**Vacuum wall climber for inspection**

**Who needs it and why**
- Inspection crews check tanks, chimneys and wind-turbine towers from ropes or scaffolding. They want a climbing robot, held on by suction, that carries their tools up while they stay on the ground.
- Walls are steel, concrete or composite, dusty and sometimes damp.

**Goals**
- Carry an 18 kg tool up a vertical wall at 60 mm/s or more.
- Turn on the spot to follow a weld.
- Hold at least twice the hanging load without slipping.
- Keep its grip over weld beads up to 10 mm high.
- Stay put when the drives are stopped or lose power. Suction must not depend on the drive supply.

**Limits**
- Mass without tools: 25 kg at most.
- Size without the umbilical: at most 750 mm wide and 1,000 mm long, to fit a work platform and a van.
- Air temperature: -10 to 45 °C.
- Continuous power at the robot: 1,300 W.

**Must fit**
- Tools: three M6 screws in line, 34 mm apart.
- Umbilical: 22 mm across. 30 m of it hang from the robot and pull with 100 N. It brings 110 V, 24 V DC and signals from a ground station.
- Safety line: its hook is clipped to the robot and may pull with 4 kN. This covers a 0.5 m fall with the tool, stopped in 0.1 m.

**Service**
- Worn running and sealing surfaces can be changed with hand tools.

**Business**
- 25 robots a year.
- Build cost aim: USD 10,000 each, with little money tied up in tooling.
- Processes and suppliers are open.

**Design reasoning**

**What the wall asks for**

I allow 23 kg for the robot. With the 18 kg tool and 100 N of umbilical, 41 × 9.81 + 100 gives about 500 N hanging. To hold twice that at a friction coefficient near 0.5, the wall must be pressed with about 2,000 N. The load also tries to tip the robot off. The umbilical pulls at 0.53 m from the wall, and with the robot's and the tool's weight the tipping moment is about 130 N m.

**A seal that rolls**

The simple layout is a wheeled chassis inside a sliding skirt. A skirt 45 mm wide round a chamber of 405 × 350 mm covers 0.068 m². At half of a 15 kPa vacuum it presses with about 510 N and drags with about 250 N, half the load I want to lift. It also scrapes over every weld.

So the seal itself rolls. Two foam tracks close the sides, and foam half rollers close the front and back. The same foam seals, carries and drives. Measured to the middle of the seal, 0.405 × 0.35 m × 15 kPa gives about 2,100 N. Against tipping that is 2,100 × 0.2 = 420 N m.

The foam is 45 mm thick. The lowest hard parts in the chamber are 36 mm above the wall before the foam squeezes, so a 10 mm bead passes under them.

**Turning without opening the seal**

In a turn the left and right sides run at different speeds, so each end has two half rollers that meet in the middle. Two drives keyed to the same axle would need it split at its most heavily bent place. Instead, one side is driven at the nose and the other at the tail. Each axle runs right across, turns with one side's drum, and lets the other side's drum idle on it.

Six dogs join each track pulley to the roller core beside it. Both have 30 teeth, so all foam on one side moves at one speed.

**Foam round a small wheel**

There is no room for a large inner roller between core and cross channel, so it has 18 teeth. There the foam's skin runs at 74.6 mm radius and the belt at 28.6 mm, so the skin needs spare length. Each half roller has three 15 mm plies, glued up slack while the belt is held round. Round the roller the outer skin then stretches by 62 %: 2.606 / 1.605.

The track foam is one 45 mm layer and stretches by 96 % round its pulleys (93.7 / 47.7). It is a wear part whose life stays open: foam and glue must be run to failure, and if they tear early, the track needs slack plies too.

Behind each pair of half rollers stands a 0.5 mm stainless spring leaf. Preloaded by 20 mm at 8.3 N/mm, it presses with about 170 N and follows the foam as it thins.

**Drive**

Lifting needs 500 × 0.0477 / 2 = 12 N m a side. Runners, leaves and foam bring that to an estimated 31, and a turn on the spot to 58.

A bought 24 V planetary gearmotor gives 15 N m rated and 23 peak. Through an 11 to 34 tooth chain at 94 % that is 44 and 67 N m. The chain sees 23 / 0.0169 = 1,360 N of the 2,100 it may carry. Two needle bearings in the motor plate take its pull, so the gearbox gives torque only.

A chain between track and half roller would cut a gap in the seal. It runs outside the tracks, which costs width.

**Axles and tension**

Each axle is a 74.9 mm aluminium tube with 1.45 mm of wall. A 50 mm tube with a similar wall would bend about 3.5 times as far and set the pulleys that much more out of parallel. Steel stubs, pressed in with retaining compound, lead the bending down to 14 mm journals in rod ends. Hollow aluminium rods push the axles outward to tension the tracks. Eccentrics tension the short belts.

**Chassis, deck and tail**

A 4 mm aluminium roof, two folded walls and two milled beams form a cross channel for the gearmotors. Four posts carry the 3 mm deck. The vacuum motor sits over the chamber and draws through a 46 mm riser.

The umbilical must stay off the rollers, so a raised tail carries it. A self-supporting tail plate would be heavy. Two 20 × 1 mm tubes take the load from tool to umbilical, and the tail is a 1 mm skin on them. A 12 mm keel under the nose takes the tool's screws and the safety hook.

**Processes at 25 a year**

Carbon-epoxy would be lighter, but its moulds would be shared by only 25 robots a year. The cost aim settles it:
- Plates are laser cut, and folded or pocketed by milling where needed.
- The belts' toothed wheels, the connector box and the saddle are printed in PA12. A 10,000 dollar mould would add 100 dollars to each of a year's 100 pulleys.
- Stubs, axle tubes, the drums' bushes, rods and discs are turned; beams, rod brackets, end blocks and motor plates are milled.
- Foam is cut in strips and glued to bought T10 belts.
- Gearmotors, vacuum motor, belts, chains, sprockets, rod ends and connectors are bought.

**Leads**

Drive, signal and camera leads plug into a tower that rises through the deck from a sealed hood. Every lead into the channel passes a gland in the hood's floor. The vacuum motor has its own lead, so stopping the drives leaves the suction on. The spring brakes drop when their release line goes dead.

**Assembly and service**

The chassis comes first, then gearmotors and connector box, half rollers, and axles. A track's guide can't pass over the pulley teeth. Both pulleys are therefore laid in the slack belt and slid on with it, before the rods are fitted and turned out. The finished deck goes on last and lifts off the riser freely. A worn track comes off together with its pulleys, as it went on, with hand tools.

**Check against the brief**

- Payload 18 kg: to be tested with the robot side-on, where a tall tool also twists the nose. With the deck level, 177 N × 0.18 m bends the two spars to about 60 MPa.
- Speed: to be tested. The gearmotors' rated speed gives 14.6 rpm × 300 mm = 73 mm/s, if the climb asks no more than the 44 N m rated; the estimate is 31.
- Turning on the spot: to be tested. The estimate is 58 of 67 N m, for 10 s at a time. On a very grippy wall the operator must steer in arcs, which misses the brief; for that the chain's ratio or the gearmotor must grow.
- Twice the hanging load: to be tested; it needs a friction coefficient of 0.48, on dusty and damp walls too. Where that fails, the vacuum must rise.
- 10 mm beads: hard parts clear them if the foam squeezes by less than 26 mm; squeeze and sealing to be tested.
- Staying put: brakes and separate suction are provided; brake hold to be tested, also with a tripped drive breaker, when the station must drop the release line. If the fan itself stops there is no reserve, and the safety line takes the robot.
- Mass: 20 kg is the design figure. The sum of the pieces is nearer 23 kg with a dense foam. Both are under 25 kg, but the foam's grade is open, and its 28 litres add 1.4 kg per 50 kg/m³; to be fixed, then weighed.
- Size: met, 670 mm over the axle screws and 893 mm from track to tail bracket.
- -10 to 45 °C: to be tested. The drums' bushes keep an estimated 0.1 mm of play in the cold. Heat tightens the tracks and loads the stubs' joints, so the first axle should be run in and inspected.
- Dust: the inlet screen's 4 mm holes let it into the vacuum motor. Wear is to be tested, and a filter added if it is too fast.
- Power: met continuously on rated figures, with little to spare: 1,000 + 2 × 125 + 24 = 1,274 W. A vacuum motor 3 % over its rating would break the 1,300, so the station must cap its power. Ten-second drive peaks reach about 1,410 W.
- Tool screws: met, M6 at 34 mm.
- Umbilical: its cradle is 22 mm across. The tail bracket sees about 105 MPa at 100 N, of the 190 at which 5052-H32 yields; the strap's grip is to be tested.
- Safety line, 4 kN: to be drop-tested. The keel's eye sees 27 MPa on average. The weak spot is the posts: the chassis pulls each with about 450 N, 87 mm above the lid, which is 230 MPa and more at the cross hole. 7075-T6 yields near 500, which the hole's edge may reach, so the holes must be turned across the pull.
- Service with hand tools: met, if spare foam comes ready glued to its belt and spare bushes ready pressed into their wheels.
- Cost: not costed; quotes must be set against the USD 10,000 before release. Laser-cut plate, printed wheels and bought drive parts serve it.

design.py (build123d, millimetres) builds the pieces and their assembly, and ends with product, the parts list, where each made piece names the folder of its shop programs. Its other words: bodies: what moves as one, the first standing still; joins: how the copies of a body hold; joints: a tree, each at 0 in the pose drawn; couples: gears, screws, belts and cables; rolls: how it runs on the floor; cables: drawn only; order: each copy with the way it comes from, and how far; show: about six seconds of the product at work; along: threaded on before the wire is fixed; carries: the load of its use; yearly: how many are made in a year; spec: the ratings, loads, sizes and flows of such a product; drives: what moves each axis; tools: tool points with their payload. Part 1 of 4:

FILE: design.py
"""Vacuum wall climber: two foam tracks and four foam half rollers seal a chamber that a fan empties.

The nose points to -x. The far side is the near side turned half round about z. Sizes that end in _Y are measured from the middle outward.
"""
import math

from build123d import *


UP, DOWN = (Align.CENTER, Align.CENTER, Align.MIN), (Align.CENTER, Align.CENTER, Align.MAX)
LEAD_IN = 0.5

# Metric fasteners, by thread. Machine screws without a locking nut are set in medium thread locker, which also seals those that pass through the roof.
PITCH = {3: 0.5, 4: 0.7, 5: 0.8, 6: 1.0, 14: 2.0}
CLEAR = {3: 3.4, 4: 4.5, 5: 5.5, 6: 6.6}
SUNK_HEAD = {3: 6.7, 4: 9.0, 5: 11.2}  # ISO 10642
BUTTON_HEAD = {3: (5.7, 1.65, 2), 4: (7.6, 2.2, 2.5), 5: (9.5, 2.75, 3), 6: (10.5, 3.3, 4)}  # ISO 7380: across, high, key
CAP_HEAD = {3: (5.5, 3, 2.5), 5: (8.5, 5, 4), 6: (10, 6, 5)}  # ISO 4762
NUT = {4: (7, 3.2, 5), 14: (21, 12.8, 12.8)}  # across flats, hexagon's height, height in all
FLANGE_NUT = (8, 5, 11.8)  # DIN 6923, M5: across flats, high, flange
WASHER = (18, 6.4, 1.6)  # ISO 7093, M6
CLINCH_HOLE, CLINCH_D, CLINCH_H = 5.4, 7.9, 2  # M4
RIVET_D, RIVET_HOLE, RIVET_HEAD, RIVET_BULB, RIVET_MANDREL, RIVET_SINK = 4.8, 4.9, 10.1, 7, 2.95, 120  # blind rivets
DOME_RIVET, SUNK_RIVET = (0.7, 2, 0), (0.15, 0.25, 1.53)  # rim, crown, depth of the cone
TAPPING_D, TAPPING_L, TAPPING_SHORT, TAPPING_PILOT = 2.9, 13, 9.5, 2.3
INSERT_D, INSERT_L = 5, 8

# Tracks and half rollers, on T10 belts
BELT_PITCH, BELT_LAND, BELT_BACK, TOOTH_H = 10, 0.9, 1, 2.5  # land and back are measured from the pitch line
TOOTH_ROOT, TOOTH_TIP = 2.65, 1.74  # half widths
WHEEL_UNDER, GROOVE_MOUTH, GROOVE_FLOOR, GROOVE_H = 0.925, 3.3, 1.7, 3.4  # DIN 7721, form N: the tips lie so far under the pitch circle
GUIDE_W, GUIDE_ANGLE, GUIDE_PLAY, TRACK_GUIDE_H, SHORT_GUIDE_H = 6, 38, 0.6, 4, 2.2  # a K6 vee along each belt's middle keeps it in line
PULLEY_TEETH, ROLLER_TEETH = 30, 18
TRACK_TEETH, SHORT_TEETH = 115, 40
FIRST_TOOTH = 7.5  # along the lower run, so that the teeth lie alike at nose and tail
FOAM_T, TRACK_W, SEAL_Y = 45, 115, 145
FOAM_PROUD = 0.75  # on each side, so that neighbouring foams press on each other; the vacuum squeezes them against the wall
TRACK_FOAM_W, SHORT_FOAM_W = TRACK_W + 2 * FOAM_PROUD, SEAL_Y + 2 * FOAM_PROUD
PLY_T, PLY_STAGGER = FOAM_T / 3, 30  # a half roller's foam is a ring of three plies, each longer than the one under it; their joints lie so far apart along the belt
BASE_PLY, MIDDLE_PLY, OUTER_PLY = ((BELT_BACK + k * PLY_T, PLY_T) for k in range(3))  # inner face from the pitch line, thickness
TRACK_PLY = (BELT_BACK, FOAM_T)
SEAM_X, SEAM_W, SEAM_DEEP = -20, 1, 0.2  # a track foam's butt joint, on its upper run
TRACK_BELT_W, SHORT_BELT_W = 112, 142  # slit from the belt maker's sleeve
TRACK_Y, SHORT_Y = SEAL_Y + TRACK_W / 2, SEAL_Y / 2
PULLEY_R, ROLLER_R = (n * BELT_PITCH / (2 * math.pi) for n in (PULLEY_TEETH, ROLLER_TEETH))
AXLE_X = (TRACK_TEETH - PULLEY_TEETH) * BELT_PITCH / 4
AXLE_Z = FOAM_T + BELT_BACK + PULLEY_R
ROLLER_DROP = PULLEY_R - ROLLER_R  # the half rollers' lower runs lie flat on the wall
ROLLER_RUN = SHORT_TEETH * BELT_PITCH / 4
for _ in range(12):
    ROLLER_RUN = (SHORT_TEETH - (PULLEY_TEETH + ROLLER_TEETH) / 2) * BELT_PITCH / 2 - ROLLER_DROP * math.atan2(ROLLER_DROP, ROLLER_RUN)
ROLLER_X, ROLLER_Z = AXLE_X - ROLLER_RUN, AXLE_Z - ROLLER_DROP
TRACK_LOOP, SHORT_LOOP = (2 * AXLE_X, PULLEY_R), (ROLLER_RUN, ROLLER_R)  # lower run, second wheel's pitch radius
RING_R = SHORT_TEETH * BELT_PITCH / (2 * math.pi)  # a roller belt's pitch radius while it is held round and its plies are glued on

# Pulleys, cores and inner rollers
WHEEL_WALL, SPOKES, SPOKE_T, SPOKE_L = 1.5, 6, 2, 15
PULLEY_L, DISC_PILOT_D, PILOT_L, PRINT_PLAY = 114, 32, 5, 0.5
BOSS_R, BOSS_D, BOSS_L, WEB_R, WEB_T = 33, 11, SPOKE_L, 29, 3
DOGS, DOG_W, DOG_L, DOG_R = 6, 8, 6, 43
CORE_BUSH_D, CORE_BUSH_L, CORE_BUSH_PROUD, CORE_BUSH_PLAY, CORE_BUSH_EDGE, BUSH_STOP = 79, 16, 1, 0.25, 0.3, (77, 2)  # the shoulder behind it: bore, thickness
INNER_BUSH = (20, 23, 16.5, 30, 1.5)  # bore, outside, length, flange, its thickness
BUSH_PLAY, BUSH_PRESS, MIDDLE_PLAY = 0.1, 0.08, 2  # the nylon drums and rollers grow into the middle's play with heat and damp
CORE_Y = MIDDLE_PLAY / 2 + CORE_BUSH_PROUD
CORE_L, CORE_SEAT, PULLEY_SEAT = SEAL_Y - CORE_Y, CORE_BUSH_L - CORE_BUSH_PROUD, CORE_BUSH_L / 2
ROLLER_Y, ROLLER_L, ROLLER_BOSS = MIDDLE_PLAY / 2 + INNER_BUSH[4], 141, 2

# Axles: tubes, with their ends pressed in with retaining compound. At 1150 N on each track, its two pulleys stay parallel within 0.4 degrees
AXLE_D, AXLE_WALL, AXLE_Y, AXLE_SEAT = 75, 1.5, 220, (72.5, 36, 0.09)  # seat: across, long, interference; both ends are alike
IDLE_SEAT = (AXLE_SEAT[0], 18, AXLE_SEAT[2])  # the drive stub fills its seat; the idle stub overhangs less, and has a shorter plug
INNER_D, INNER_WALL, INNER_SEAT, BUNG_FLANGE = INNER_BUSH[0], 1.5, (17.5, 14, 0.05), (19.8, 2)
AXLE_PLAY = 0.1  # both tubes are turned so far under size, to h8, and their plastic bushes run free down to -10 C
STUB_RIM, STUB_CONE, STUB_TAPER, STUB_BLEND, DRIVE_STUB_D, IDLE_STUB_D = (74.5, 2), (28, 21), 8, 6, 22, 21
STUB_HOLLOW, STUB_HOLLOW_R, STUB_THROAT, STUB_BORE, STUB_SOLID, DRILL_POINT = 70.5, 2, 20, 10, 10, 118  # the bore ends STUB_SOLID before the shoulder
JOURNAL_D, SHAFT_PLAY, JOURNAL_SHORT, SEAT_SHORT, JOURNAL_THREAD = 14, 0.02, 0.5, 0.2, 16  # they end short, so that the axle's screw clamps ball and bearing
DRIVE_ROOT_R, IDLE_ROOT_R = 1.5, 0.8  # at the journals' shoulders
ECCENTRIC_D, ECCENTRIC_THROW, ECCENTRIC_HEAD_D, ECCENTRIC_HEAD, ECCENTRIC_HOLE, ECCENTRIC_PLAY = 12, 1.5, 33, 4, 6.2, 0.2
ECCENTRIC_KEY, ECCENTRIC_KEY_R, DOT_D, DOT_DEEP, DOT_R, DOT_STEP = 5.1, 11, 1.5, 1, 14, 30  # for a 5 mm hexagon key

# Discs, rod ends and rods
DISC_D, DISC_T, DISC_Y = 95, 3, SEAL_Y + PULLEY_L
DRIVE_HUB_D, DRIVE_HUB_L, HUB_SCREW_Z = 36, 24, 15
HUB_ROOM = 1  # the drive disc is set along its key to suit the printed lengths of pulleys and cores
IDLER_HUB_D, IDLER_HUB_L, IDLER_BORE = 42, 9, 26
BEARING_BORE, BEARING_D, BEARING_W, BEARING_RING, BEARING_PRESS = 17, 30, 7, 21.2, 0.01  # 6903, pressed with retaining compound into an N7 seat, against a shoulder
COLLAR_D, COLLAR_T, COLLAR_LAND_D, COLLAR_LAND, COLLAR_BORE, COLLAR_MOUTH = 30, 2, 21, 0.4, 14.5, 17.2
KEY_W, KEY_L, KEY_SUNK, KEY_TOP, KEY_Y = 6, 50, 3.5, 13.8, 282  # DIN 6885
EYE_D, EYE_W, BALL_D, BALL_W, EYE_REACH, EYE_NECK, EYE_AF, EYE_THREAD = 34, 13.5, 25.4, 19, 57, 20, 22, 25  # ISO 12240-4, M14
ROD_D, ROD_PLAY, ROD_END_X = 20, 0.05, 137
STUD_D, STUD_L, STUD_IN, ROD_THREAD, TOMMY_D, TOMMY_BACK = 14, 55, 18, 22, 4, 26  # a class 10.9 stud, set in the hollow rod with strong thread locker

# Chain drive, ISO 06C-1: it may carry 2100 N, and the peak torque pulls it with 1360
CHAIN_PITCH, CHAIN_ROLLER, CHAIN_PLATE, CHAIN_INSIDE, CHAIN_OUTSIDE, CHAIN_PIN, CHAIN_W = 9.525, 5.08, 9, 4.77, 10, 3.58, 12
SPROCKET_TEETH, PINION_TEETH, CHAIN_LINKS, CHAIN_Y, SPROCKET_T, SPROCKET_TIP = 34, 11, 64, 304, 4.3, 2.1
SPROCKET_OUT, SPROCKET_HOLE_R, SPROCKET_HOLES = 5, 34, (10, 7)
PINION_HUB_D, PINION_IN, PINION_OUT, PINION_KEY_W, PINION_KEY_L, PINION_KEY_SUNK, PINION_KEY_TOP = 22, 6.5, 17, 4, 25, 2.5, 7.8
PINION_RIM, PINION_BEVEL = 0.2, (0.7, 0.8)  # the blank stands so far beyond the tips; its edges' bevel, long and deep, leads the chain on
QUILL_D, QUILL_IN, QUILL_RELIEF, QUILL_BORE = 20, 35, (19.4, 1), (13, 26)  # the pinion's own journal; the last two: across, long
NEEDLE_D, NEEDLE_W, NEEDLE_WALL, NEEDLE_ROLLER, NEEDLE_SEAL, NEEDLE_PRESS, NEEDLE_SUNK = 26, 14, 1, 2, 2, 0.03, 0.2  # HK 2014 RS in an R6 seat
SPROCKET_R, PINION_R = (CHAIN_PITCH / 2 / math.sin(math.pi / n) for n in (SPROCKET_TEETH, PINION_TEETH))
CHAIN_SPAN = AXLE_X
for _ in range(12):
    CHAIN_SLOPE = math.asin((SPROCKET_R - PINION_R) / CHAIN_SPAN)
    CHAIN_SPAN = (CHAIN_LINKS - (SPROCKET_TEETH + PINION_TEETH) / 2 - (SPROCKET_TEETH - PINION_TEETH) * CHAIN_SLOPE / math.pi) * CHAIN_PITCH / 2 / math.cos(CHAIN_SLOPE)
MOTOR_X = CHAIN_SPAN - AXLE_X
DRIVE_SHOULDER_Y, IDLE_SHOULDER_Y = CHAIN_Y + SPROCKET_OUT, DISC_Y + IDLER_HUB_L
DRIVE_EYE_Y, IDLE_EYE_Y = (y + COLLAR_T + BALL_W / 2 for y in (DRIVE_SHOULDER_Y, IDLE_SHOULDER_Y))

# Gearmotors
GEARBOX, MOTOR, BRAKE, ENCODER = (52, 70), (52, 80), (46, 25), (40, 15)  # across, long
MOTOR_SHAFT_D, MOTOR_SHAFT_L, MOTOR_SHAFT_IN, MOTOR_PILOT_D, MOTOR_PILOT_L, MOTOR_PCD, MOTOR_THREAD = 12, 57, 34, 32, 3, 42, 12
MOTOR_SOCKET_X, MOTOR_SOCKET_L = 9, 6
MOTOR_L = sum(length for _, length in (GEARBOX, MOTOR, BRAKE, ENCODER))
MOTOR_RPM, MOTOR_RATED, MOTOR_PEAK, CHAIN_YIELD = 45, 15, 23, 0.94

# Cross channel, roof and seals
CHANNEL_X, CHANNEL_H, ROOF_T, LID_T = 60, 70, 4, 1
HATCH_Y, HATCH_GAP, HATCH_SCREW_Y, HATCH_VENT_Y = 108, 0.5, 40, -70
ROOF_TOP, LID_Z = AXLE_Z - CHANNEL_H / 2, AXLE_Z + CHANNEL_H / 2
ROOF_Z, LID_TOP = ROOF_TOP - ROOF_T, LID_Z + LID_T
LEG_X, LEG_IN_Y, LEG_Y, CORNER_R = 172, 145.5, 259, 2
LEG_WINDOWS, WINDOW_Y, WINDOW_W = ((-110, 88), (0, 78), (110, 88)), 205, 78  # middle, length
BEAM_WINDOWS_X, BEAM_WINDOW = (-50, 20), (50, 16)  # in the roof, under the side beams
ROOF_POCKET_AT, ROOF_POCKET, ROOF_POCKET_DEEP, POCKET_R = (7.5, 82), (65, 100), 2.5, 8
RUNNER_T, RUNNER_BEVEL, RUNNER_WEAR, RUNNER_GROOVE = 5, 2, 1, (5, 2)  # its screws lie deeper than it may wear
RUNNER_SCREWS = [(x, y) for x in (-162, 162) for y in (170, 247)] + [(0, 156), (0, 251)]
WALL_T, WALL_BEND_R, WALL_FOOT, WALL_HEAD, WALL_LOW_X, WALL_HIGH_X = 1.2, 1.2, 18, 20, 51.5, 71
WALL_VENT_D, WALL_VENTS_Y, LID_VENT_D, LID_VENT_X, LID_VENTS_Y = 44, (55, 110, 183, 235), 54, 31, (-228, -165)  # the channel drains, and air passes the gearmotors
PARTITION_SCREWS_Y, WALL_SCREWS_Y, LID_SCREWS_Y, POSTS_Y = (-40, 40), (-205, 205), (-205, -120), (-120, 120)
CHEEK_Y, CHEEK_T, CHEEK_L, CHEEK_H, CHEEK_NOSE, CHEEK_CROWN = 147.5, 6, 92, 56, 29, 20
CHEEK_FOOT_SCREWS, CHEEK_BACK_SCREWS, CHEEK_THREAD, CHEEK_WINDOW = (26, 62), (14, 44), 8, ((13, 13), (54, 13), (54, 34), (13, 49))
STRIP_T, STRIP_H, STRIP_HORN, STRIP_SCREWS_X = 10, 16.5, (8, 5), (-25, 25)  # a horn's width at its root and at its tip
PARTITION_T, PARTITION_BEND_R, PARTITION_EDGE_X, PARTITION_NOSE, PARTITION_NOSE_Z, PARTITION_LIP = 0.5, 2, 44, 150, 40, (60, 2)  # the lip: angle, length
PARTITION_PLAY, PARTITION_STRIP = 0.3, (15, 3)
PARTITION_L = 2 * (SEAL_Y - STRIP_T) - PARTITION_PLAY
PARTITION_FREE = (12, -21)  # root and nose are bent so much further than they sit: 20 mm of preload at 8.3 N/mm, and 730 MPa
RAMP_PRESS, RAMP_LEAN, RAMP_TOP = 15, 12, 133  # a third of the foam as drawn; round the inner roller it thins by about 3.5
RISER_D, RISER_BORE, RISER_FOOT_D, GLUE_GAP = 50, 46, 48.5, 0.15
RING_D, RING_BORE, RING_T, RING_SQUEEZED = 54, 42, 5, 3.7
BARB_AT, HOSE_LOOP_R, HOSE_ASIDE = (-32, 80), 18, 3.5
POST_D, POST_Z, POST_L, POST_THREAD, POST_TOMMY_BACK, POST_PLAY = 12, ROOF_TOP + WALL_T, 157, 14, 45, 0.6

# Side beams, motor plates and the rods' feet
BEAM_X, BEAM_Y, BEAM_T, BEAM_WALL, BEAM_FACE, BEAM_BACK = (-112, 82), 288, 25, 6, 7, 8
BEAM_SKIN, BEAM_DEEP_X, BEAM_POCKET_R, BEAM_NOSE, BEAM_BAY = 3, 34, 7, 3, 56
BEAM_SCREWS_X, BEAM_WINDOW_D, SLACK, SLACK_AHEAD = (-85, -15, 55), 53, 6, 2  # a gearmotor slides 1 towards its sprocket, and 5 away
BEAM_MID_Y = BEAM_Y - BEAM_T / 2
PLATE_X, PLATE_H, PLATE_T = (-31, 53), 68, 6  # from the motor's axis
PLATE_BOSS, PLATE_BOSS_L, PLATE_BOSS_R, PLATE_COLLAR_D, PLATE_COLLAR_L = 39, 23, 5, 29, 3  # round the pinion's bearings
MOTOR_Y = BEAM_Y - PLATE_BOSS_L
PLATE_SCREWS, PLATE_LOCK = [(x, z) for x in (-21, 42) for z in (-26, 26)], (39, 0)
BLOCK_T, BLOCK_H, BLOCK_SCREWS_Z, ROD_WALL = 16, 78, (-26, 26), 4
BRACKET_X, BRACKET_H, BRACKET_T, BRACKET_POST, BRACKET_SEAT = (-108, -52), 46, 7, 22, 18
BRACKET_SCREWS = [(x, z) for x in (-100, -81) for z in (-16, 16)]
LONG_ROD_X, SHORT_ROD_X = BRACKET_POST - BRACKET_SEAT - BRACKET_X[1], BEAM_X[1]  # their feet, from the middle

# Deck and tail
DECK_T, TAIL_T, BAR_T = 3, 1, 1.5
DECK_Z = POST_Z + POST_L
DECK_TOP = DECK_Z + DECK_T
BAR_TOP = DECK_TOP + TAIL_T + BAR_T
NOSE, SHOULDER, DECK_BACK = (-284, 21), (-118, 214), (99, 130)
DECK_HIP, ARM_WINDOW, ARM_WINDOW_AT = (62, 160), (84, 48), (-58, 174)  # under arms and clamp bars
DECK_MID_POCKETS, DECK_POCKET_DEEP = [((-91, 0), (58, 84)), ((67, 0), (30, 96)), ((62, -80), (40, 48))], 1.8  # from below: middle, size
DECK_SIDE_POCKETS = [((-172, 90), (56, 50)), ((-103, 121), (62, 40)), ((2, 74), (64, 40))]  # on both sides, clear of the spars
TOOL_X, TOOL_PITCH, NOSE_SLOT, NOSE_SLOT_AT = -230, 34, (42, 3), (-190, 88)
ARM_Y = 130
ARM_TIP_X = NOSE[0] + (SHOULDER[0] - NOSE[0]) * (ARM_Y - NOSE[1]) / (SHOULDER[1] - NOSE[1])
BAR_SCREWS = [(x, y) for x in (-129, -117) for y in (168, 188)]
TAIL_LIFT, TAIL_BEND_R, TAIL_RUN, TAIL_ROLL, TAIL_ROLL_R, TAIL_SLOPE = 7, 4, 309, 46.5, 270, 134
TAIL_CORNER, TAIL_CORNER_R, TAIL_TIP_Y, TAIL_TIP_R, TAIL_WINDOW, TAIL_WINDOW_R = (445, 283), 75, 112, 200, (342, 172), 14
TIP_W, TIP_T, TIP_BEND, TIP_BEND_R, TIP_LEG = 30, 4, 55, 4, 68
TIP_LAP, TIP_WING, TIP_NECK, TIP_KNEE, TIP_WINDOW = 72, 58, 17, 11, (52, 24)
RAIL_W, RAIL_T, RAIL_L, RAIL_SCREWS_Y = 15, 2, 250, (-105, 45)
RAIL_SCREW_X = DECK_BACK[0] - 7
UMBILICAL_D, WRAP_D = 22, 24
SADDLE_L, SADDLE_FROM, SADDLE_H, SADDLE_DIP, SADDLE_SCREW, SADDLE_SLOT = 26, 50, 25, 6, (6, 5), 10
STRAP_W, STRAP_T, STRAP_HEAD = 20, 1.5, (26, 18, 16)

# Two spars run under deck and tail, from the tool to the saddle
SPAR_D, SPAR_WALL, SPAR_BEND_R, SPAR_Y, SPAR_SPLAY = 20, 1, 150, 120, 25  # SPAR_Y where x = 0
SPAR_NOSE_X, SPAR_KNEE_X, SPAR_SHORT, SPAR_END_Y = -215, 85, 25, 12
DECK_RIVETS_X, TAIL_RIVET_BACK, TIP_RIVETS_BACK = (-197, -130, -58, -38, 35, 55), 32, (20, 52)
SPAR_PLUG_HEAD, SPAR_PLUG_DEEP, SPAR_PLUG_SKIN, SPAR_PLUG_RIB, SPAR_PLUG_RIBS, SPAR_PLUG_PRESS = 3, 11, 1.2, 0.9, 4, 0.4

# The safety line's anchor, a keel under the nose
ANCHOR_X, ANCHOR_T, ANCHOR_H, ANCHOR_NOSE, ANCHOR_TIP, ANCHOR_HEEL = (-281, -153), 12, 18, 8, 29, 20
ANCHOR_EYE, ANCHOR_EYE_D, ANCHOR_EYE_EDGE, ANCHOR_SCREWS_X = (-247, -13), 14, 1.5, (-275, -213, -179, -160)

CAMERA_D, CAMERA_L, CAMERA_AT = 20, 44, (-153, 147)
CAP_L, CAP_WALL, CAP_SCREW_Y, CAP_EAR, CAP_EAR_H, CAP_GAP = 18, 3, 14, 4, 12, 0.4
CAP_X = -146
CAMERA_LEAD_D, CLIP_W, CLIP_T, CLIP_H, CLIP_REACH, CLIP_HOLE = 3, 10, 1.2, 2.6, 9.5, 4.4

# Vacuum motor
FAN_D, SHELL_H, SHELL_T, FAN_INLET_D, FAN_PCD, FAN_NUT_H = 145, 51, 1, 38, 80, 6
SHELL_SEAMS_Z, SHELL_SEAM = (24, 38), (1, 0.3)  # wide, deep
FAN_BRACKET_TOP, FAN_SLOTS, FAN_SLOT, FAN_SLOT_TURN = 67, 12, (20, 8), 10
FIELD_D, FIELD_AF, FIELD_TOP, FIELD_BORE = 94, 86, 107, 48
FAN_CAP_D, FAN_CAP_STEP, FAN_CROWN_D, FAN_TOP, FAN_VENTS = 97, 153, 81, 175, 24
FAN_SHAFT_D, FAN_BEARING_D, FAN_BEARING_W, FAN_BEARINGS_Z = 8, 22, 7, (42, 145)  # 608
IMPELLER_D, IMPELLER_H, IMPELLERS_Z, VANES = 125, 9, (8, 26), 7
BRUSH_Z, BRUSH_TURN, FAN_SOCKET_TURN, FAN_SOCKET_R, FAN_SOCKET_Z = 136, 15, 38, 57, 121
FAN_CLIP_TURNS, FAN_CLIP_ARC, FAN_WINDOW, FAN_WINDOW_TURN = (90, 270), 6, (10, 11), 10
COUPLER_D, COUPLER_L, COUPLER_TURN, COUPLER_Z = 11, 24, 200, 119
BASE_D, BASE_T, BASE_BORE, BASE_NECK_D, BASE_NECK_L, BASE_RING_SEAT = 92, 8, 44, 58, 8, 3
GASKET_D, GASKET_T, GASKET_SEAT, SCREEN_D, SCREEN_T, SCREEN_HOLE, SCREEN_PITCH = 66, 3, 2, 54, 1, 4, 5
FAN_Z = DECK_TOP + BASE_T
RISER_L = DECK_TOP + BASE_RING_SEAT - RING_SQUEEZED - ROOF_Z

# Connectors and board
BOX_AT, BOX_SIZE, BOX_H, BOX_FOOT, BOX_WALL, BOX_TOP, BOX_R, BOX_PLAY = (61, 82.5), (38, 49), DECK_TOP - LID_TOP, 4, 1.5, 2.5, 4, 1  # the tower
HOOD_AT, HOOD_SIZE, HOOD_H, HOOD_RIM, HOOD_SCREWS_X, HOOD_SCREW_IN, HOOD_BOSS_D, HOOD_BOSS_L = (0, 68), (126, 78), 46, 12, (-50, 0, 50), 4.5, 7, 10
GLAND_D, GLAND_PITCH, GLAND_THREAD, GLAND_AF, GLAND_H, GLAND_BORE, GLAND_NUT, GLAND_HOLE = 12, 1.5, 7, 15, 21, 5.2, (18, 5), 12.2
GLANDS = {"near motor": (-39, 52), "near encoder": (-13, 52), "far encoder": (13, 52), "far motor": (39, 52), "sensor": BARB_AT}
BOX_SOCKETS = [((68, 70), 12), ((68, 95), 12), ((51.5, 83), 8)]  # drive, signal, cameras: place, and the plug's thread
SOCKET = {12: (16, 1.5, 19, 19), 8: (10, 0.75, 13, 12)}  # IEC 61076-2, M12 and M8: thread in the panel, its pitch, flange, nut
PLUG = {12: (16, 19, 31), 8: (11, 13, 21)}  # across, height of the bend, arm
SOCKET_NECK, SOCKET_TAIL, SOCKET_NUT_H, PINS_L, PLUG_REACH, PLUG_L, CAMERA_PLUG_TURN = 7, 12, 3, 9, 8, 38, 160
BOARD_SIZE, BOARD_T, BOARD_AT, BOARD_HOLES = (92, 48), 1.6, (-3, 68), (84, 40)
BOARD_Z = LID_TOP + HOOD_H - BOX_WALL - HOOD_BOSS_L  # it hangs in the hood, its parts facing the glands
BOARD_PLUGS = {"near camera": (28, 66), "far camera": (28, 76), "signal": (5, 85), **{name: GLANDS[name] for name in ("near encoder", "far encoder", "sensor")}}


# Shared features

def tapped_hole(d, depth):
    """A blind thread, drilled three pitches deeper."""
    core, deep = d - PITCH[d], depth + 3 * PITCH[d]
    Cylinder(d / 2, depth, align=DOWN, mode=Mode.SUBTRACT)
    Cylinder(core / 2, deep, align=DOWN, mode=Mode.SUBTRACT)


def sunk_hole(d, depth):
    CounterSinkHole(CLEAR[d] / 2, SUNK_HEAD[d] / 2, depth, 90)


def turned(*points):
    """Half the section of a round piece, from its corners (radius, height)."""
    return Face(Wire.make_polygon([(r, 0, z) for r, z in points]))


def ring(outside, bore, width):
    with BuildPart() as part:
        Cylinder(outside / 2, width, align=UP)
        Hole(bore / 2)
    return part.part


def hexagon(flats, z=0):
    return Face(Wire.make_polygon([Vector(flats / math.sqrt(3), 0, z).rotate(Axis.Z, 60 * k) for k in range(6)]))


def polar(radius, degrees, centre=(0, 0)):
    return centre[0] + radius * math.cos(math.radians(degrees)), centre[1] + radius * math.sin(math.radians(degrees))


def half_turned(points):
    return [*points, *((-x, -y) for x, y in points)]


def mirrored(points):
    return [*points, *((x, -y) for x, y in reversed(points))]


def stations(start, heading, legs, t):
    """Place and heading of a sheet's underside at the start and after each leg: a length, or a bend (angle, inner radius) that folds up if positive."""
    out = [(start, heading)]
    for leg in legs:
        if isinstance(leg, tuple):
            angle, r = leg
            radius = r + t if angle > 0 else -r
            start, heading = polar(radius, heading + angle - 90, polar(radius, heading + 90, start)), heading + angle
        else:
            start = polar(leg, heading, start)
        out.append((start, heading))
    return out


def sheet_line(start, heading, legs, t, lift=0):
    """The edges of that underside, or of a layer above it, in the plane XZ."""
    marks = [(Vector(x, 0, z), Vector(math.cos(math.radians(h)), 0, math.sin(math.radians(h)))) for p, h in stations(start, heading, legs, t) for x, z in [polar(lift, h + 90, p)]]
    return [Edge.make_tangent_arc(a, way, b) if isinstance(leg, tuple) else Edge.make_line(a, b) for leg, (a, way), (b, _) in zip(legs, marks, marks[1:])]


def bent_section(start, heading, legs, t):
    under, over = sheet_line(start, heading, legs, t), sheet_line(start, heading, legs, t, t)
    return Face(Wire([*under, Edge.make_line(under[-1] @ 1, over[-1] @ 1), *over, Edge.make_line(over[0] @ 0, under[0] @ 0)]))


def on_sheet(station, along=0, y=0):
    """A frame on a sheet's underside, x along it and z through it."""
    x, z = polar(along, station[1], station[0])
    return Location((x, y, z), (0, -station[1], 0))


# Belts and foam: the pulley is at the origin, the lower run leaves it towards +x

def loop_slope(run, r):
    return 2 * math.degrees(math.atan2(PULLEY_R - r, run))


def loop_point(run, r, s, h):
    """The point s along a belt's pitch line and h outside it."""
    slope, second = loop_slope(run, r), (run, r - PULLEY_R)
    wrap = r * math.radians(180 - slope)
    if s < run:
        return s, -PULLEY_R - h
    if s < run + wrap:
        return polar(r + h, math.degrees((s - run) / r) - 90, second)
    if s < 2 * run + wrap:
        return polar(s - run - wrap, 180 - slope, polar(r + h, 90 - slope, second))
    return polar(PULLEY_R + h, 90 - slope + math.degrees((s - 2 * run - wrap) / PULLEY_R))


def loop_outline(run, r, h):
    slope, second = loop_slope(run, r), (run, r - PULLEY_R)
    small, big = [polar(r + h, a, second) for a in (-90, 0, 90 - slope)], [polar(PULLEY_R + h, a) for a in (90 - slope, 180, 270)]
    return Wire([Edge.make_line(big[2], small[0]), Edge.make_three_point_arc(*small), Edge.make_line(small[2], big[0]), Edge.make_three_point_arc(*big)])


def groove_angle(run, r):
    """Where a wheel at the end of that run has a groove."""
    return (math.degrees((FIRST_TOOTH - run) / r) - 90) % (math.degrees(BELT_PITCH / r))


def vee(width, depth):
    """Corners (depth, across) of a belt's guide or of its groove."""
    return [(deep, way * (width / 2 - deep * math.tan(math.radians(GUIDE_ANGLE / 2)))) for deep, way in ((-0.5, -1), (depth, -1), (depth, 1), (-0.5, 1))]


def belt(loop, teeth, width, guide):
    tooth = [(-TOOTH_ROOT, 0), (-TOOTH_TIP, TOOTH_H), (TOOTH_TIP, TOOTH_H), (TOOTH_ROOT, 0)]
    inside = [loop_point(*loop, (FIRST_TOOTH + k * BELT_PITCH + u) % (teeth * BELT_PITCH), -BELT_LAND - deep) for k in range(teeth) for u, deep in tooth]
    with BuildPart() as part:
        extrude(Face(loop_outline(*loop, BELT_BACK), [Wire.make_polygon(inside)]).moved(Pos(0, 0, -width / 2)), amount=width, dir=(0, 0, 1))
        sweep(Face(Wire.make_polygon([(0, BELT_LAND + deep - PULLEY_R, across) for deep, across in vee(GUIDE_W, guide)])), loop_outline(*loop, -BELT_LAND))
    return part.part


def foam(loop, width, inside, t):
    with BuildPart() as part:
        extrude(Face(loop_outline(*loop, inside + t), [loop_outline(*loop, inside)]).moved(Pos(0, 0, -width / 2)), amount=width, dir=(0, 0, 1))
    return part.part


def make_track_belt():
    return belt(TRACK_LOOP, TRACK_TEETH, TRACK_BELT_W, TRACK_GUIDE_H)


def make_roller_belt():
    return belt(SHORT_LOOP, SHORT_TEETH, SHORT_BELT_W, SHORT_GUIDE_H)


def make_track_foam():
    with BuildPart() as part:
        add(foam(TRACK_LOOP, TRACK_FOAM_W, *TRACK_PLY))
        with Locations((AXLE_X + SEAM_X, AXLE_Z)):
            Box(SEAM_W, 2 * SEAM_DEEP, TRACK_FOAM_W, mode=Mode.SUBTRACT)
    return part.part


def make_roller_base_ply():
    return foam(SHORT_LOOP, SHORT_FOAM_W, *BASE_PLY)


def make_roller_middle_ply():
    return foam(SHORT_LOOP, SHORT_FOAM_W, *MIDDLE_PLY)


def make_roller_foam():
    """The outer ply. All three are glued up slack on a round drum, so that the ring has length to spare for the inner roller; it is drawn as core and roller pull it oval."""
    return foam(SHORT_LOOP, SHORT_FOAM_W, *OUTER_PLY)


# Toothed wheels

def wheel(teeth, hubs, length, guide_z, guide):
    """A T10 rim with a groove on +x and a vee for the belt's guide; hubs (height, bore) carry it on six spokes."""
    tip = teeth * BELT_PITCH / (2 * math.pi) - WHEEL_UNDER
    floor, vee_depth = tip - GROOVE_H, guide + GUIDE_PLAY
    wide, low, step = math.degrees(GROOVE_MOUTH / tip), math.degrees(GROOVE_FLOOR / floor), 360 / teeth
    with BuildPart() as part:
        with BuildSketch():
            with BuildLine():
                for a in (k * step for k in range(teeth)):
                    Polyline(polar(tip, a - wide), polar(floor, a - low), polar(floor, a + low), polar(tip, a + wide))
                    ThreePointArc(polar(tip, a + wide), polar(tip, a + step / 2), polar(tip, a + step - wide))
            make_face()
            Circle(floor - WHEEL_WALL, mode=Mode.SUBTRACT)
        extrude(amount=length)
        for z, bore in hubs:
            with BuildSketch(Plane.XY.offset(z)):
                with PolarLocations(0, SPOKES):
                    Rectangle(floor - WHEEL_WALL / 2, SPOKE_T, align=(Align.MIN, Align.CENTER))
                Circle(bore / 2 + WHEEL_WALL + 1)
                Circle(bore / 2, mode=Mode.SUBTRACT)
            extrude(amount=SPOKE_L)
        if vee_depth > GROOVE_H:  # a band inside the rim backs a deep vee
            with Locations((0, 0, guide_z - GUIDE_W)):
                add(ring(2 * floor - WHEEL_WALL, 2 * (tip - vee_depth - WHEEL_WALL), 2 * GUIDE_W))
        revolve(turned(*((tip - deep, guide_z + across) for deep, across in vee(GUIDE_W + GUIDE_PLAY, vee_depth))), mode=Mode.SUBTRACT)
    return part.part


def mouth(d):
    """The lead-in of a bore that goes down from here."""
    Cone(d / 2, d / 2 + LEAD_IN, LEAD_IN, align=DOWN, mode=Mode.SUBTRACT)


RIM_D = 2 * (PULLEY_R - WHEEL_UNDER - GROOVE_H) - WHEEL_WALL  # in the middle of the wall of pulleys and cores
DOG_TURN = 180 / PULLEY_TEETH  # in line with a tooth


def bush_seat(bore, depth):
    """A band inside the rim, with a shoulder for the bush; its mouth is z = 0."""
    with BuildPart() as part:
        Cylinder(RIM_D / 2, depth + BUSH_STOP[1], align=DOWN)
        Hole(BUSH_STOP[0] / 2)
        Hole(bore / 2, depth)
        mouth(bore)
    return part.part


def make_pulley():
    """Its inner end runs on a bush, and drives the core with dogs."""
    with BuildPart() as part:
        add(wheel(PULLEY_TEETH, [(PULLEY_L - SPOKE_L, DISC_PILOT_D)], PULLEY_L, TRACK_Y - SEAL_Y, TRACK_GUIDE_H))
        with Locations((0, 0, PULLEY_L - WEB_T)):  # leads the torque from the bosses to the rim
            add(ring(RIM_D, 2 * WEB_R, WEB_T))
        with Locations((0, 0, PULLEY_L)):
            mouth(DISC_PILOT_D)
            with PolarLocations(BOSS_R, SPOKES):  # the disc's inserts
                Cylinder(BOSS_D / 2, BOSS_L, align=DOWN)
                Hole(INSERT_D / 2, INSERT_L + 2)
        with Locations(Rot(180, 0, 0)):
            add(bush_seat(CORE_BUSH_D, PULLEY_SEAT))
        with BuildPart(mode=Mode.PRIVATE) as dog:
            with Locations((DOG_R, 0)):
                Box(DOG_R - CORE_BUSH_D / 2 - LEAD_IN, DOG_W, DOG_L, align=(Align.MAX, Align.CENTER, Align.MAX))
            chamfer(dog.edges().group_by(Axis.Z)[0], LEAD_IN)
        with PolarLocations(0, DOGS, DOG_TURN):
            add(dog.part)
    return part.part


def make_roller_core():
    """Its inner end has a bush of its own; its outer end slips on the pulley's."""
    with BuildPart() as part:
        add(wheel(PULLEY_TEETH, [], CORE_L, SHORT_Y - CORE_Y, SHORT_GUIDE_H))
        with Locations(Rot(180, 0, 0)):
            add(bush_seat(CORE_BUSH_D, CORE_SEAT))
        with Locations((0, 0, CORE_L)):
            add(bush_seat(CORE_BUSH_D + PRINT_PLAY, CORE_BUSH_L - PULLEY_SEAT + PRINT_PLAY))
            with PolarLocations(DOG_R, DOGS, DOG_TURN):
                Box(2 * DOG_W, DOG_W + PRINT_PLAY, DOG_L + PRINT_PLAY, align=DOWN, mode=Mode.SUBTRACT)
    return part.part


def make_core_bush():
    """The end on z = 0 is pressed in; the two in the middle of an axle bear on each other with their free ends."""
    with BuildPart() as part:
        add(ring(CORE_BUSH_D + BUSH_PRESS, AXLE_D + CORE_BUSH_PLAY, CORE_BUSH_L))
        chamfer(part.faces().sort_by(Axis.Z)[-1].edges(), CORE_BUSH_EDGE)
    return part.part


def make_inner_roller():
    bore = INNER_BUSH[1]
    with BuildPart() as part:
        add(wheel(ROLLER_TEETH, [(0, bore), (ROLLER_L - SPOKE_L, bore)], ROLLER_L, SHORT_Y - ROLLER_Y, SHORT_GUIDE_H))
        with Locations((0, 0, ROLLER_L)):
            add(ring(bore + 2 * (WHEEL_WALL + 1), bore, ROLLER_BOSS))
        with Locations((0, 0, ROLLER_L + ROLLER_BOSS), Rot(180, 0, 0)):
            mouth(bore)
    return part.part


# Axles, discs and rods

INNER_Y = CHEEK_Y - BUNG_FLANGE[1]


def tube(d, wall, half, seat):
    with BuildPart() as part:
        Cylinder((d - AXLE_PLAY) / 2, 2 * half)
        chamfer(part.edges().filter_by(GeomType.CIRCLE), LEAD_IN / 2)
        Hole(d / 2 - wall)
        with Locations((0, 0, half), Location((0, 0, -half), (180, 0, 0))):
            Cylinder(seat[0] / 2, seat[1] + 1, align=DOWN, mode=Mode.SUBTRACT)
    return part.part


def plug_corners(seat, at):
    """Corners of what is pressed into a tube that ends at that height."""
    r = (seat[0] + seat[2]) / 2
    return [(r - LEAD_IN, at - seat[1]), (r, at - seat[1] + 3 * LEAD_IN), (r, at)]


def make_main_axle():
    """It carries no torque: sprocket and drive disc share one key on the drive stub."""
    return tube(AXLE_D, AXLE_WALL, AXLE_Y, AXLE_SEAT)


def step_down(d, shoulder, to, *radius):
    return [(d / 2, shoulder - LEAD_IN), (d / 2 - LEAD_IN, shoulder), (to / 2, shoulder, *radius)]


def journal(d, shoulder, radius, eye_y):
    """Corners from a diameter d down to the journal that the rod end's ball is clamped on."""
    r, end = (JOURNAL_D - SHAFT_PLAY) / 2, eye_y + BALL_W / 2 - JOURNAL_SHORT
    return [*step_down(d, shoulder, 2 * r, radius), (r, end - LEAD_IN), (r - LEAD_IN, end)]


def neck(d):
    return [(STUB_CONE[0] / 2, NECK_Y, STUB_BLEND), (d / 2, NECK_Y + STUB_TAPER, STUB_BLEND)]


# A third number is the radius that rounds the corner
RIM_Y = AXLE_Y + STUB_RIM[1]
NECK_Y = RIM_Y + STUB_CONE[1]
DRIVE_END = [*neck(DRIVE_STUB_D), *journal(DRIVE_STUB_D, DRIVE_SHOULDER_Y, DRIVE_ROOT_R, DRIVE_EYE_Y)]
IDLE_END = [*neck(IDLE_STUB_D), *step_down(IDLE_STUB_D, IDLE_SHOULDER_Y - BEARING_W, BEARING_BORE), *journal(BEARING_BORE, IDLE_SHOULDER_Y - SEAT_SHORT, IDLE_ROOT_R, IDLE_EYE_Y)]


def stub_plug(seat):
    return [*plug_corners(seat, AXLE_Y), (STUB_RIM[0] / 2, AXLE_Y), (STUB_RIM[0] / 2, RIM_Y)]


def stub_cup(seat):
    return [(STUB_HOLLOW / 2, AXLE_Y - seat[1]), (STUB_HOLLOW / 2, RIM_Y, STUB_HOLLOW_R), (STUB_THROAT / 2, NECK_Y)]


def stub(seat, corners, shoulder):
    """A hollow cone of steel, quenched and tempered as sold, that leads the tube's bending into the shaft."""
    start, end, point = AXLE_Y - seat[1], corners[-1][1], NECK_Y + STUB_THROAT / 2 / math.tan(math.radians(DRILL_POINT / 2))
    outline = [(0, point), *reversed(stub_cup(seat)), *stub_plug(seat), *corners, (0, end)]
    with BuildPart() as part:
        with BuildSketch(Plane.XZ) as section:
            Polygon(*(corner[:2] for corner in outline), align=None)
            for r, z, radius in (corner for corner in outline if len(corner) == 3):
                fillet(section.vertices().sort_by_distance((r, z, 0))[0], radius)
        revolve(axis=Axis.Z)
        with Locations((0, 0, start)):
            Cylinder(STUB_BORE / 2, shoulder - STUB_SOLID - start, align=UP, mode=Mode.SUBTRACT)
        with Locations((0, 0, end)):
            tapped_hole(6, JOURNAL_THREAD)
    return part.part


def make_drive_stub():
    """At the peak torque, shoulder and keyway see about 210 MPa with their notches; the steel endures 340."""
    with BuildPart() as part:
        add(stub(AXLE_SEAT, DRIVE_END, DRIVE_SHOULDER_Y))
        with BuildSketch(Plane((DRIVE_STUB_D / 2 - KEY_SUNK, 0, KEY_Y), (0, 0, 1), (1, 0, 0))):  # keyway
            SlotOverall(KEY_L, KEY_W)
        extrude(amount=KEY_W, mode=Mode.SUBTRACT)
    return part.part


def make_idle_stub():
    return stub(IDLE_SEAT, IDLE_END, IDLE_SHOULDER_Y)


def make_inner_axle():
    return tube(INNER_D, INNER_WALL, INNER_Y, INNER_SEAT)


BUNG = [*plug_corners(INNER_SEAT, 0), (BUNG_FLANGE[0] / 2, 0), (BUNG_FLANGE[0] / 2, BUNG_FLANGE[1])]


def make_axle_bung():
    """The inner axle's bolt draws its flange against the cheek."""
    with BuildPart() as part:
        revolve(turned((6 / 2, -INNER_SEAT[1]), *BUNG, (6 / 2, BUNG_FLANGE[1])))
    return part.part


ECCENTRIC_L = CHEEK_T - ECCENTRIC_PLAY
DOTS = [polar(DOT_R, turn - 90) for turn in range(DOT_STEP, 360, DOT_STEP)]


def make_eccentric():
    """Tensions the half roller's belt. A long hexagon key, put in from the robot's side under the rod, turns and holds it while a second one tightens the bolt; the dots set both ends alike."""
    with BuildPart() as part:
        Cylinder(ECCENTRIC_D / 2, ECCENTRIC_L, align=DOWN)
        chamfer(part.edges().group_by(Axis.Z)[0], LEAD_IN)
        Cylinder(ECCENTRIC_HEAD_D / 2, ECCENTRIC_HEAD, align=UP)
        with Locations((0, -ECCENTRIC_THROW)):
            Hole(ECCENTRIC_HOLE / 2)
        extrude(hexagon(ECCENTRIC_KEY).moved(Pos(0, -ECCENTRIC_KEY_R)), amount=ECCENTRIC_HEAD, mode=Mode.SUBTRACT)
        with Locations(*[(x, y, ECCENTRIC_HEAD) for x, y in DOTS]):
            Hole(DOT_D / 2, DOT_DEEP)
    return part.part

def make_axle_collar():
    """Its land bears on the stub's shoulder or on the bearing's inner ring, and its mouth clears the shoulder's radius; its rim shields the seal."""
    with BuildPart() as part:
        Cylinder(COLLAR_LAND_D / 2, COLLAR_LAND, align=UP)
        with Locations((0, 0, COLLAR_LAND)):
            Cylinder(COLLAR_D / 2, COLLAR_T - COLLAR_LAND, align=UP)
        with Locations(Rot(180, 0, 0)):
            CounterSinkHole(COLLAR_BORE / 2, COLLAR_MOUTH / 2, COLLAR_T, 90)
    return part.part


def disc_outline(hub_d, hub_l):
    pilot, rim, hub, c = (DISC_PILOT_D - PRINT_PLAY) / 2, DISC_D / 2, hub_d / 2, LEAD_IN
    return [(pilot - c, -PILOT_L), (pilot, c - PILOT_L), (pilot, 0), (rim - c, 0), (rim, c), (rim, DISC_T - c), (rim - c, DISC_T), (hub, DISC_T), (hub, hub_l - c), (hub - c, hub_l)]


def make_drive_disc():
    r, c = DRIVE_STUB_D / 2, LEAD_IN
    with BuildPart() as part:
        revolve(turned(*disc_outline(DRIVE_HUB_D, DRIVE_HUB_L), (r + c, DRIVE_HUB_L), (r, DRIVE_HUB_L - c), (r, c - PILOT_L), (r + c, -PILOT_L)))
        Box(KEY_TOP, KEY_W, 2 * DRIVE_HUB_L, align=(Align.MIN, Align.CENTER, Align.CENTER), mode=Mode.SUBTRACT)  # keyway
        with Locations(Location((DRIVE_HUB_D / 2, 0, HUB_SCREW_Z), (0, 90, 0))):
            Hole(5 / 2, DRIVE_HUB_D / 4)
        with Locations((0, 0, DISC_T)), PolarLocations(BOSS_R, SPOKES):
            sunk_hole(4, DISC_T)
    return part.part


def make_idler_disc():
    seat, floor, c = (BEARING_D - BEARING_PRESS) / 2, IDLER_HUB_L - BEARING_W, LEAD_IN
    with BuildPart() as part:
        revolve(turned(*disc_outline(IDLER_HUB_D, IDLER_HUB_L), (seat + c, IDLER_HUB_L), (seat, IDLER_HUB_L - c), (seat, floor), (IDLER_BORE / 2, floor), (IDLER_BORE / 2, -PILOT_L)))
        with Locations((0, 0, DISC_T)), PolarLocations(BOSS_R, SPOKES):
            sunk_hole(4, DISC_T)
    return part.part


def rod(foot_x):
    """Its foot, on z = 0, turns in a seat of its full diameter."""
    length = ROD_END_X - foot_x
    with BuildPart() as part:
        Cylinder((ROD_D - ROD_PLAY) / 2, length, align=UP)
        chamfer(part.edges().filter_by(GeomType.CIRCLE), LEAD_IN)
        Hole((STUD_D - PITCH[STUD_D]) / 2)
        with Locations((0, 0, length)):
            Hole(STUD_D / 2, ROD_THREAD)
        with Locations((0, 0, length - TOMMY_BACK)):  # a bar in this hole turns the rod
            Cylinder(TOMMY_D / 2, ROD_D + 2, rotation=(0, 90, 0), mode=Mode.SUBTRACT)
    return part.part


def make_long_rod():
    return rod(LONG_ROD_X)


def make_short_rod():
    return rod(SHORT_ROD_X)


# Chassis

WALL_LEGS = ((-WALL_FOOT, 0), 0, [WALL_FOOT - WALL_T - WALL_BEND_R, (90, WALL_BEND_R), CHANNEL_H - 2 * (WALL_T + WALL_BEND_R), (-90, WALL_BEND_R), WALL_HEAD - WALL_BEND_R], WALL_T)
WALL_L = 2 * (BEAM_Y - BEAM_T) - 1
LOW_NUTS, HIGH_NUTS = [(WALL_LOW_X, y) for y in PARTITION_SCREWS_Y + WALL_SCREWS_Y], mirrored([(WALL_HIGH_X, y) for y in (*LID_SCREWS_Y, HATCH_SCREW_Y)])
WALL_HOLES = [(at, CLINCH_HOLE) for at in LOW_NUTS + HIGH_NUTS] + [((WALL_LOW_X, y), CLEAR[6]) for y in POSTS_Y]
WALL_VENTS = [0, *(way * y for y in WALL_VENTS_Y for way in (-1, 1))]
PARTITION_HOLES = [(y, CLEAR[4]) for y in PARTITION_SCREWS_Y] + [(y, CLEAR[6]) for y in POSTS_Y]
CHEEK_MID_Y = CHEEK_Y + CHEEK_T / 2
ROOF_SCREWS = half_turned([(x, -BEAM_MID_Y) for x in BEAM_SCREWS_X] + [(WALL_LOW_X, y) for y in WALL_SCREWS_Y])
CHEEK_FEET = half_turned(mirrored([(CHANNEL_X + x, CHEEK_MID_Y) for x in CHEEK_FOOT_SCREWS]))
ROOF_SUNK = [(at, 4) for at in ROOF_SCREWS] + [(at, 3) for at in CHEEK_FEET]
ROOF_CLEAR = half_turned([(WALL_LOW_X, y) for y in PARTITION_SCREWS_Y])
STRIP_SCREWS = half_turned([(x, STRIP_T / 2 - SEAL_Y) for x in STRIP_SCREWS_X])
ROOF_TAPPED = [(at, 4) for at in half_turned(RUNNER_SCREWS) + STRIP_SCREWS] + [(BARB_AT, 5)]
ROOF_POCKETS = [(at, ROOF_POCKET) for at in half_turned([ROOF_POCKET_AT])]
LID_SCREWS = [(x, -BEAM_MID_Y) for x in BEAM_SCREWS_X] + [(x, y) for x in (-WALL_HIGH_X, WALL_HIGH_X) for y in LID_SCREWS_Y]
HATCH_SCREWS = [(x, -HATCH_SCREW_Y) for x in (-WALL_HIGH_X, WALL_HIGH_X)]
POSTS = half_turned([(WALL_LOW_X, y) for y in POSTS_Y])


def pockets(places, depth):
    """Milled up from z = 0."""
    for at, size in places:
        with BuildSketch(mode=Mode.PRIVATE) as plan, Locations(at):
            RectangleRounded(*size, POCKET_R)
        extrude(plan.sketch, amount=depth, mode=Mode.SUBTRACT)


def make_roof():
    """The chamber's roof: an H whose legs lie inside the tracks."""
    with BuildPart() as part:
        with BuildSketch() as plan:
            Polygon(*half_turned([(-CHANNEL_X, -LEG_IN_Y), (-LEG_X, -LEG_IN_Y), (-LEG_X, -LEG_Y), (BEAM_X[0], -LEG_Y), (BEAM_X[0], -BEAM_Y), (BEAM_X[1], -BEAM_Y), (BEAM_X[1], -LEG_Y),
                                  (LEG_X, -LEG_Y), (LEG_X, -LEG_IN_Y), (CHANNEL_X, -LEG_IN_Y)]), align=None)
            fillet(plan.vertices(), CORNER_R)
            for x, length in LEG_WINDOWS:
                with Locations((x, WINDOW_Y), (x, -WINDOW_Y)):
                    RectangleRounded(length, WINDOW_W, 10, mode=Mode.SUBTRACT)
            with Locations(*half_turned([(x, -BEAM_MID_Y) for x in BEAM_WINDOWS_X])):
                SlotOverall(*BEAM_WINDOW, mode=Mode.SUBTRACT)
            Circle(RISER_FOOT_D / 2 + GLUE_GAP, mode=Mode.SUBTRACT)
            for at, d in ROOF_TAPPED + [(at, CLEAR[4]) for at in ROOF_CLEAR] + [(at, CLEAR[6]) for at in POSTS]:
                with Locations(at):
                    Circle(d / 2, mode=Mode.SUBTRACT)
        extrude(amount=ROOF_T)
        pockets(ROOF_POCKETS, ROOF_POCKET_DEEP)
        for (x, y), d in ROOF_SUNK:
            with Locations(Location((x, y, 0), (180, 0, 0))):
                sunk_hole(d, ROOF_T)
    return part.part


def make_cross_wall():
    with BuildPart() as part:
        extrude(bent_section(*WALL_LEGS), amount=WALL_L / 2, both=True)
        for (x, y), d in WALL_HOLES:
            with Locations((x - CHANNEL_X, y, CHANNEL_H)):
                Hole(d / 2, CHANNEL_H)
        with Locations(*[Location((0, y, z), (0, 90, 0)) for y in (-CHEEK_MID_Y, CHEEK_MID_Y) for z in CHEEK_BACK_SCREWS]):
            Hole(CLEAR[3] / 2, WALL_T)
        with Locations(*[Location((0, y, CHANNEL_H / 2), (0, 90, 0)) for y in WALL_VENTS]):
            Hole(WALL_VENT_D / 2, WALL_T)
    return part.part


ECCENTRIC_AT = (ROLLER_X - CHANNEL_X, ROLLER_Z + ECCENTRIC_THROW - ROOF_TOP)
CHEEK_DOT = (ECCENTRIC_AT[0] - ECCENTRIC_HEAD_D / 2 - DOT_D, ECCENTRIC_AT[1])
CHEEK_THREADS = [Location((x, 0, CHEEK_T / 2), (90, 0, 0)) for x in CHEEK_FOOT_SCREWS] + [Location((0, y, CHEEK_T / 2), (0, -90, 0)) for y in CHEEK_BACK_SCREWS]


def make_cheek():
    """Carries an end of the inner axle on its eccentric."""
    with BuildPart() as part:
        with BuildSketch() as plan:
            Polygon((0, 0), (CHEEK_L, 0), (CHEEK_L, CHEEK_NOSE), (CHEEK_CROWN, CHEEK_H), (0, CHEEK_H), align=None)
            Polygon(*CHEEK_WINDOW, align=None, mode=Mode.SUBTRACT)
            fillet(plan.vertices(), 2 * CORNER_R)
            with Locations(ECCENTRIC_AT):
                Circle((ECCENTRIC_D + ECCENTRIC_PLAY) / 2, mode=Mode.SUBTRACT)
        extrude(amount=CHEEK_T)
        with Locations(*CHEEK_THREADS):
            tapped_hole(3, CHEEK_THREAD)
        with Locations(CHEEK_DOT):  # the eccentric's dots are read against it
            Hole(DOT_D / 2)
    return part.part


def ramp_x(z):
    """The face that the half rollers' foam slides on. It leans, and reaches beyond the foam at both ends, so that it leads it in either way."""
    touch = polar(ROLLER_Z - RAMP_PRESS, 180 - RAMP_LEAN, (ROLLER_X, ROLLER_Z))
    return touch[0] + (z - touch[1]) * math.tan(math.radians(RAMP_LEAN))


def partition_legs():
    """A flange under the roof, a leg down into the chamber, a nose, the ramp, and a lip that turns its edge away."""
    r, t, dip = PARTITION_BEND_R, PARTITION_T, PARTITION_NOSE + RAMP_LEAN - 90
    foot_z = polar(r + t, -RAMP_LEAN, (0, PARTITION_NOSE_Z + r + t))[1]
    knee = polar(r + t, 270 - dip, polar(r + t, 180 - RAMP_LEAN, (ramp_x(foot_z), foot_z)))
    root = polar(r, 90 - dip, (0, ROOF_Z - t - r))
    down = (root[1] - knee[1]) / math.sin(math.radians(dip))
    flange = polar(-down, -dip, knee)[0] - root[0] - PARTITION_EDGE_X
    return (0, -t), 0, [flange, (-dip, r), down, (PARTITION_NOSE, r), (RAMP_TOP - foot_z) / math.cos(math.radians(RAMP_LEAN)), (PARTITION_LIP[0], r), PARTITION_LIP[1]], t


def make_partition():
    """A leaf spring, drawn as it sits. It presses on the half rollers with 170 N, to which the vacuum adds, and follows their thinning, set and adjustment.
    Coated with resin-bonded PTFE for the foam to slide on; its flange is bedded on the roof in silicone sealant."""
    with BuildPart() as part:
        extrude(bent_section(*partition_legs()), amount=PARTITION_L / 2, both=True)
        for y, d in PARTITION_HOLES:
            with Locations((WALL_LOW_X - PARTITION_EDGE_X, y, 0)):
                Hole(d / 2, PARTITION_T)
    return part.part


def make_partition_strip():
    """Clamps the partition's flange along its whole length."""
    with BuildPart() as part:
        with BuildSketch():
            RectangleRounded(PARTITION_STRIP[0], PARTITION_L, CORNER_R)
            for y, d in PARTITION_HOLES:
                with Locations((0, y)):
                    Circle(d / 2, mode=Mode.SUBTRACT)
        extrude(amount=PARTITION_STRIP[1])
    return part.part


def make_runner():
    """The track's belt slides on its sunk side."""
    with BuildPart() as part:
        with Locations((0, (LEG_IN_Y + LEG_Y) / 2)):
            Box(2 * LEG_X, LEG_Y - LEG_IN_Y, RUNNER_T, align=DOWN)
        chamfer(part.edges().filter_by(Axis.Y).group_by(Axis.Z)[-1], RUNNER_BEVEL)  # lead-ins for the belt's teeth
        with Locations((0, TRACK_Y)):  # for the belt's guide
            Box(2 * LEG_X, *RUNNER_GROOVE, align=DOWN, mode=Mode.SUBTRACT)
        with Locations(*RUNNER_SCREWS):
            CounterSinkHole(CLEAR[4] / 2, SUNK_HEAD[4] / 2 + RUNNER_WEAR, RUNNER_T, 90)
    return part.part


def make_seal_strip():
    """Closes the gaps between the belt's teeth and keeps the track from being sucked inward. Its horns carry the ramps on to the foam's edge, and close the partitions' ends."""
    top = RAMP_TOP - ROOF_Z
    horn = [(ramp_x(ROOF_Z - STRIP_H), -STRIP_H), (ramp_x(RAMP_TOP), top), (ramp_x(RAMP_TOP) - STRIP_HORN[1], top), (ramp_x(ROOF_Z) - STRIP_HORN[0], 0)]
    with BuildPart() as part:
        with BuildSketch() as side:
            Polygon(*horn, *((-x, z) for x, z in reversed(horn)), align=None)
            fillet(side.vertices(), CORNER_R)
        extrude(amount=STRIP_T / 2, both=True)
        with Locations(*[Location((x, 0, 0), (-90, 0, 0)) for x in STRIP_SCREWS_X]):
            Hole(CLEAR[4] / 2, STRIP_H)
    return part.part


BEAM_FACE_THREADS = [(MOTOR_X + x, z) for x, z in (*PLATE_SCREWS, PLATE_LOCK)] + BRACKET_SCREWS
BEAM_POCKETS = [(BEAM_X[0] + BEAM_NOSE, BEAM_FACE), (BEAM_DEEP_X, BEAM_SKIN)]  # where each begins, and the floor that it leaves
BEAM_BAYS = [((a + b) / 2, 0) for a, b in zip(BEAM_SCREWS_X, BEAM_SCREWS_X[1:])]
BEAM_EDGE_THREADS = [(Location((x, way * CHANNEL_H / 2, BEAM_T / 2), (-90 * way, 0, 0)), 4, BEAM_WALL) for x in BEAM_SCREWS_X for way in (-1, 1)] + [
    (Location((BEAM_X[1], z, BEAM_T / 2), (0, 90, 0)), 5, BEAM_BACK) for z in BLOCK_SCREWS_Z]


def make_side_beam():
    """Its outer face lies on z = 0; it is hollow from the inside."""
    end = BEAM_X[1] - BEAM_BACK
    with BuildPart() as part:
        with Locations((sum(BEAM_X) / 2, 0)):
            Box(BEAM_X[1] - BEAM_X[0], CHANNEL_H, BEAM_T, align=UP)
        for start, floor in BEAM_POCKETS:
            with BuildSketch(Plane.XY.offset(floor)), Locations(((start + end) / 2, 0)):
                RectangleRounded(end - start, CHANNEL_H - 2 * BEAM_WALL, BEAM_POCKET_R)
            extrude(amount=BEAM_T, mode=Mode.SUBTRACT)
        with BuildSketch(Plane.XY.offset(BEAM_FACE)), Locations(*BEAM_BAYS):  # its flanges are thinner between their screws
            RectangleRounded(BEAM_BAY, CHANNEL_H - 2 * BEAM_SKIN, BEAM_POCKET_R)
        extrude(amount=BEAM_T, mode=Mode.SUBTRACT)
        with BuildSketch(), Locations((MOTOR_X + SLACK_AHEAD, 0)):  # the gearmotor passes here
            SlotCenterToCenter(SLACK, BEAM_WINDOW_D)
        extrude(amount=BEAM_FACE, mode=Mode.SUBTRACT)
        with Locations(*BEAM_FACE_THREADS):
            Cylinder(5 / 2, BEAM_FACE, align=UP, mode=Mode.SUBTRACT)
        for place, d, wall in BEAM_EDGE_THREADS:
            with Locations(place):
                Hole(d / 2, wall + BEAM_POCKET_R)
    return part.part


BLOCK_Y = (BEAM_Y - BEAM_T - IDLE_EYE_Y, ROD_D / 2 + ROD_WALL)  # from the rod's axis


def make_end_block():
    """The short rod runs through it, along z, and bears on the beam's end."""
    with BuildPart() as part:
        with Locations((0, sum(BLOCK_Y) / 2)):
            Box(BLOCK_H, BLOCK_Y[1] - BLOCK_Y[0], BLOCK_T, align=DOWN)
        CounterSinkHole(ROD_D / 2, ROD_D / 2 + LEAD_IN, BLOCK_T, 90)
        with Locations(*[(z, BEAM_MID_Y - IDLE_EYE_Y) for z in BLOCK_SCREWS_Z]):
            sunk_hole(5, BLOCK_T)
        with Locations(Location((0, BLOCK_Y[1], -BLOCK_T / 2), (-90, 0, 0))):
            Hole(4 / 2, BLOCK_Y[1])
    return part.part


BRACKET_ROD_Z = DRIVE_EYE_Y - BEAM_Y
BRACKET_TOP, BRACKET_POST_H = BRACKET_ROD_Z + ROD_D / 2 + ROD_WALL, ROD_D + 2 * ROD_WALL
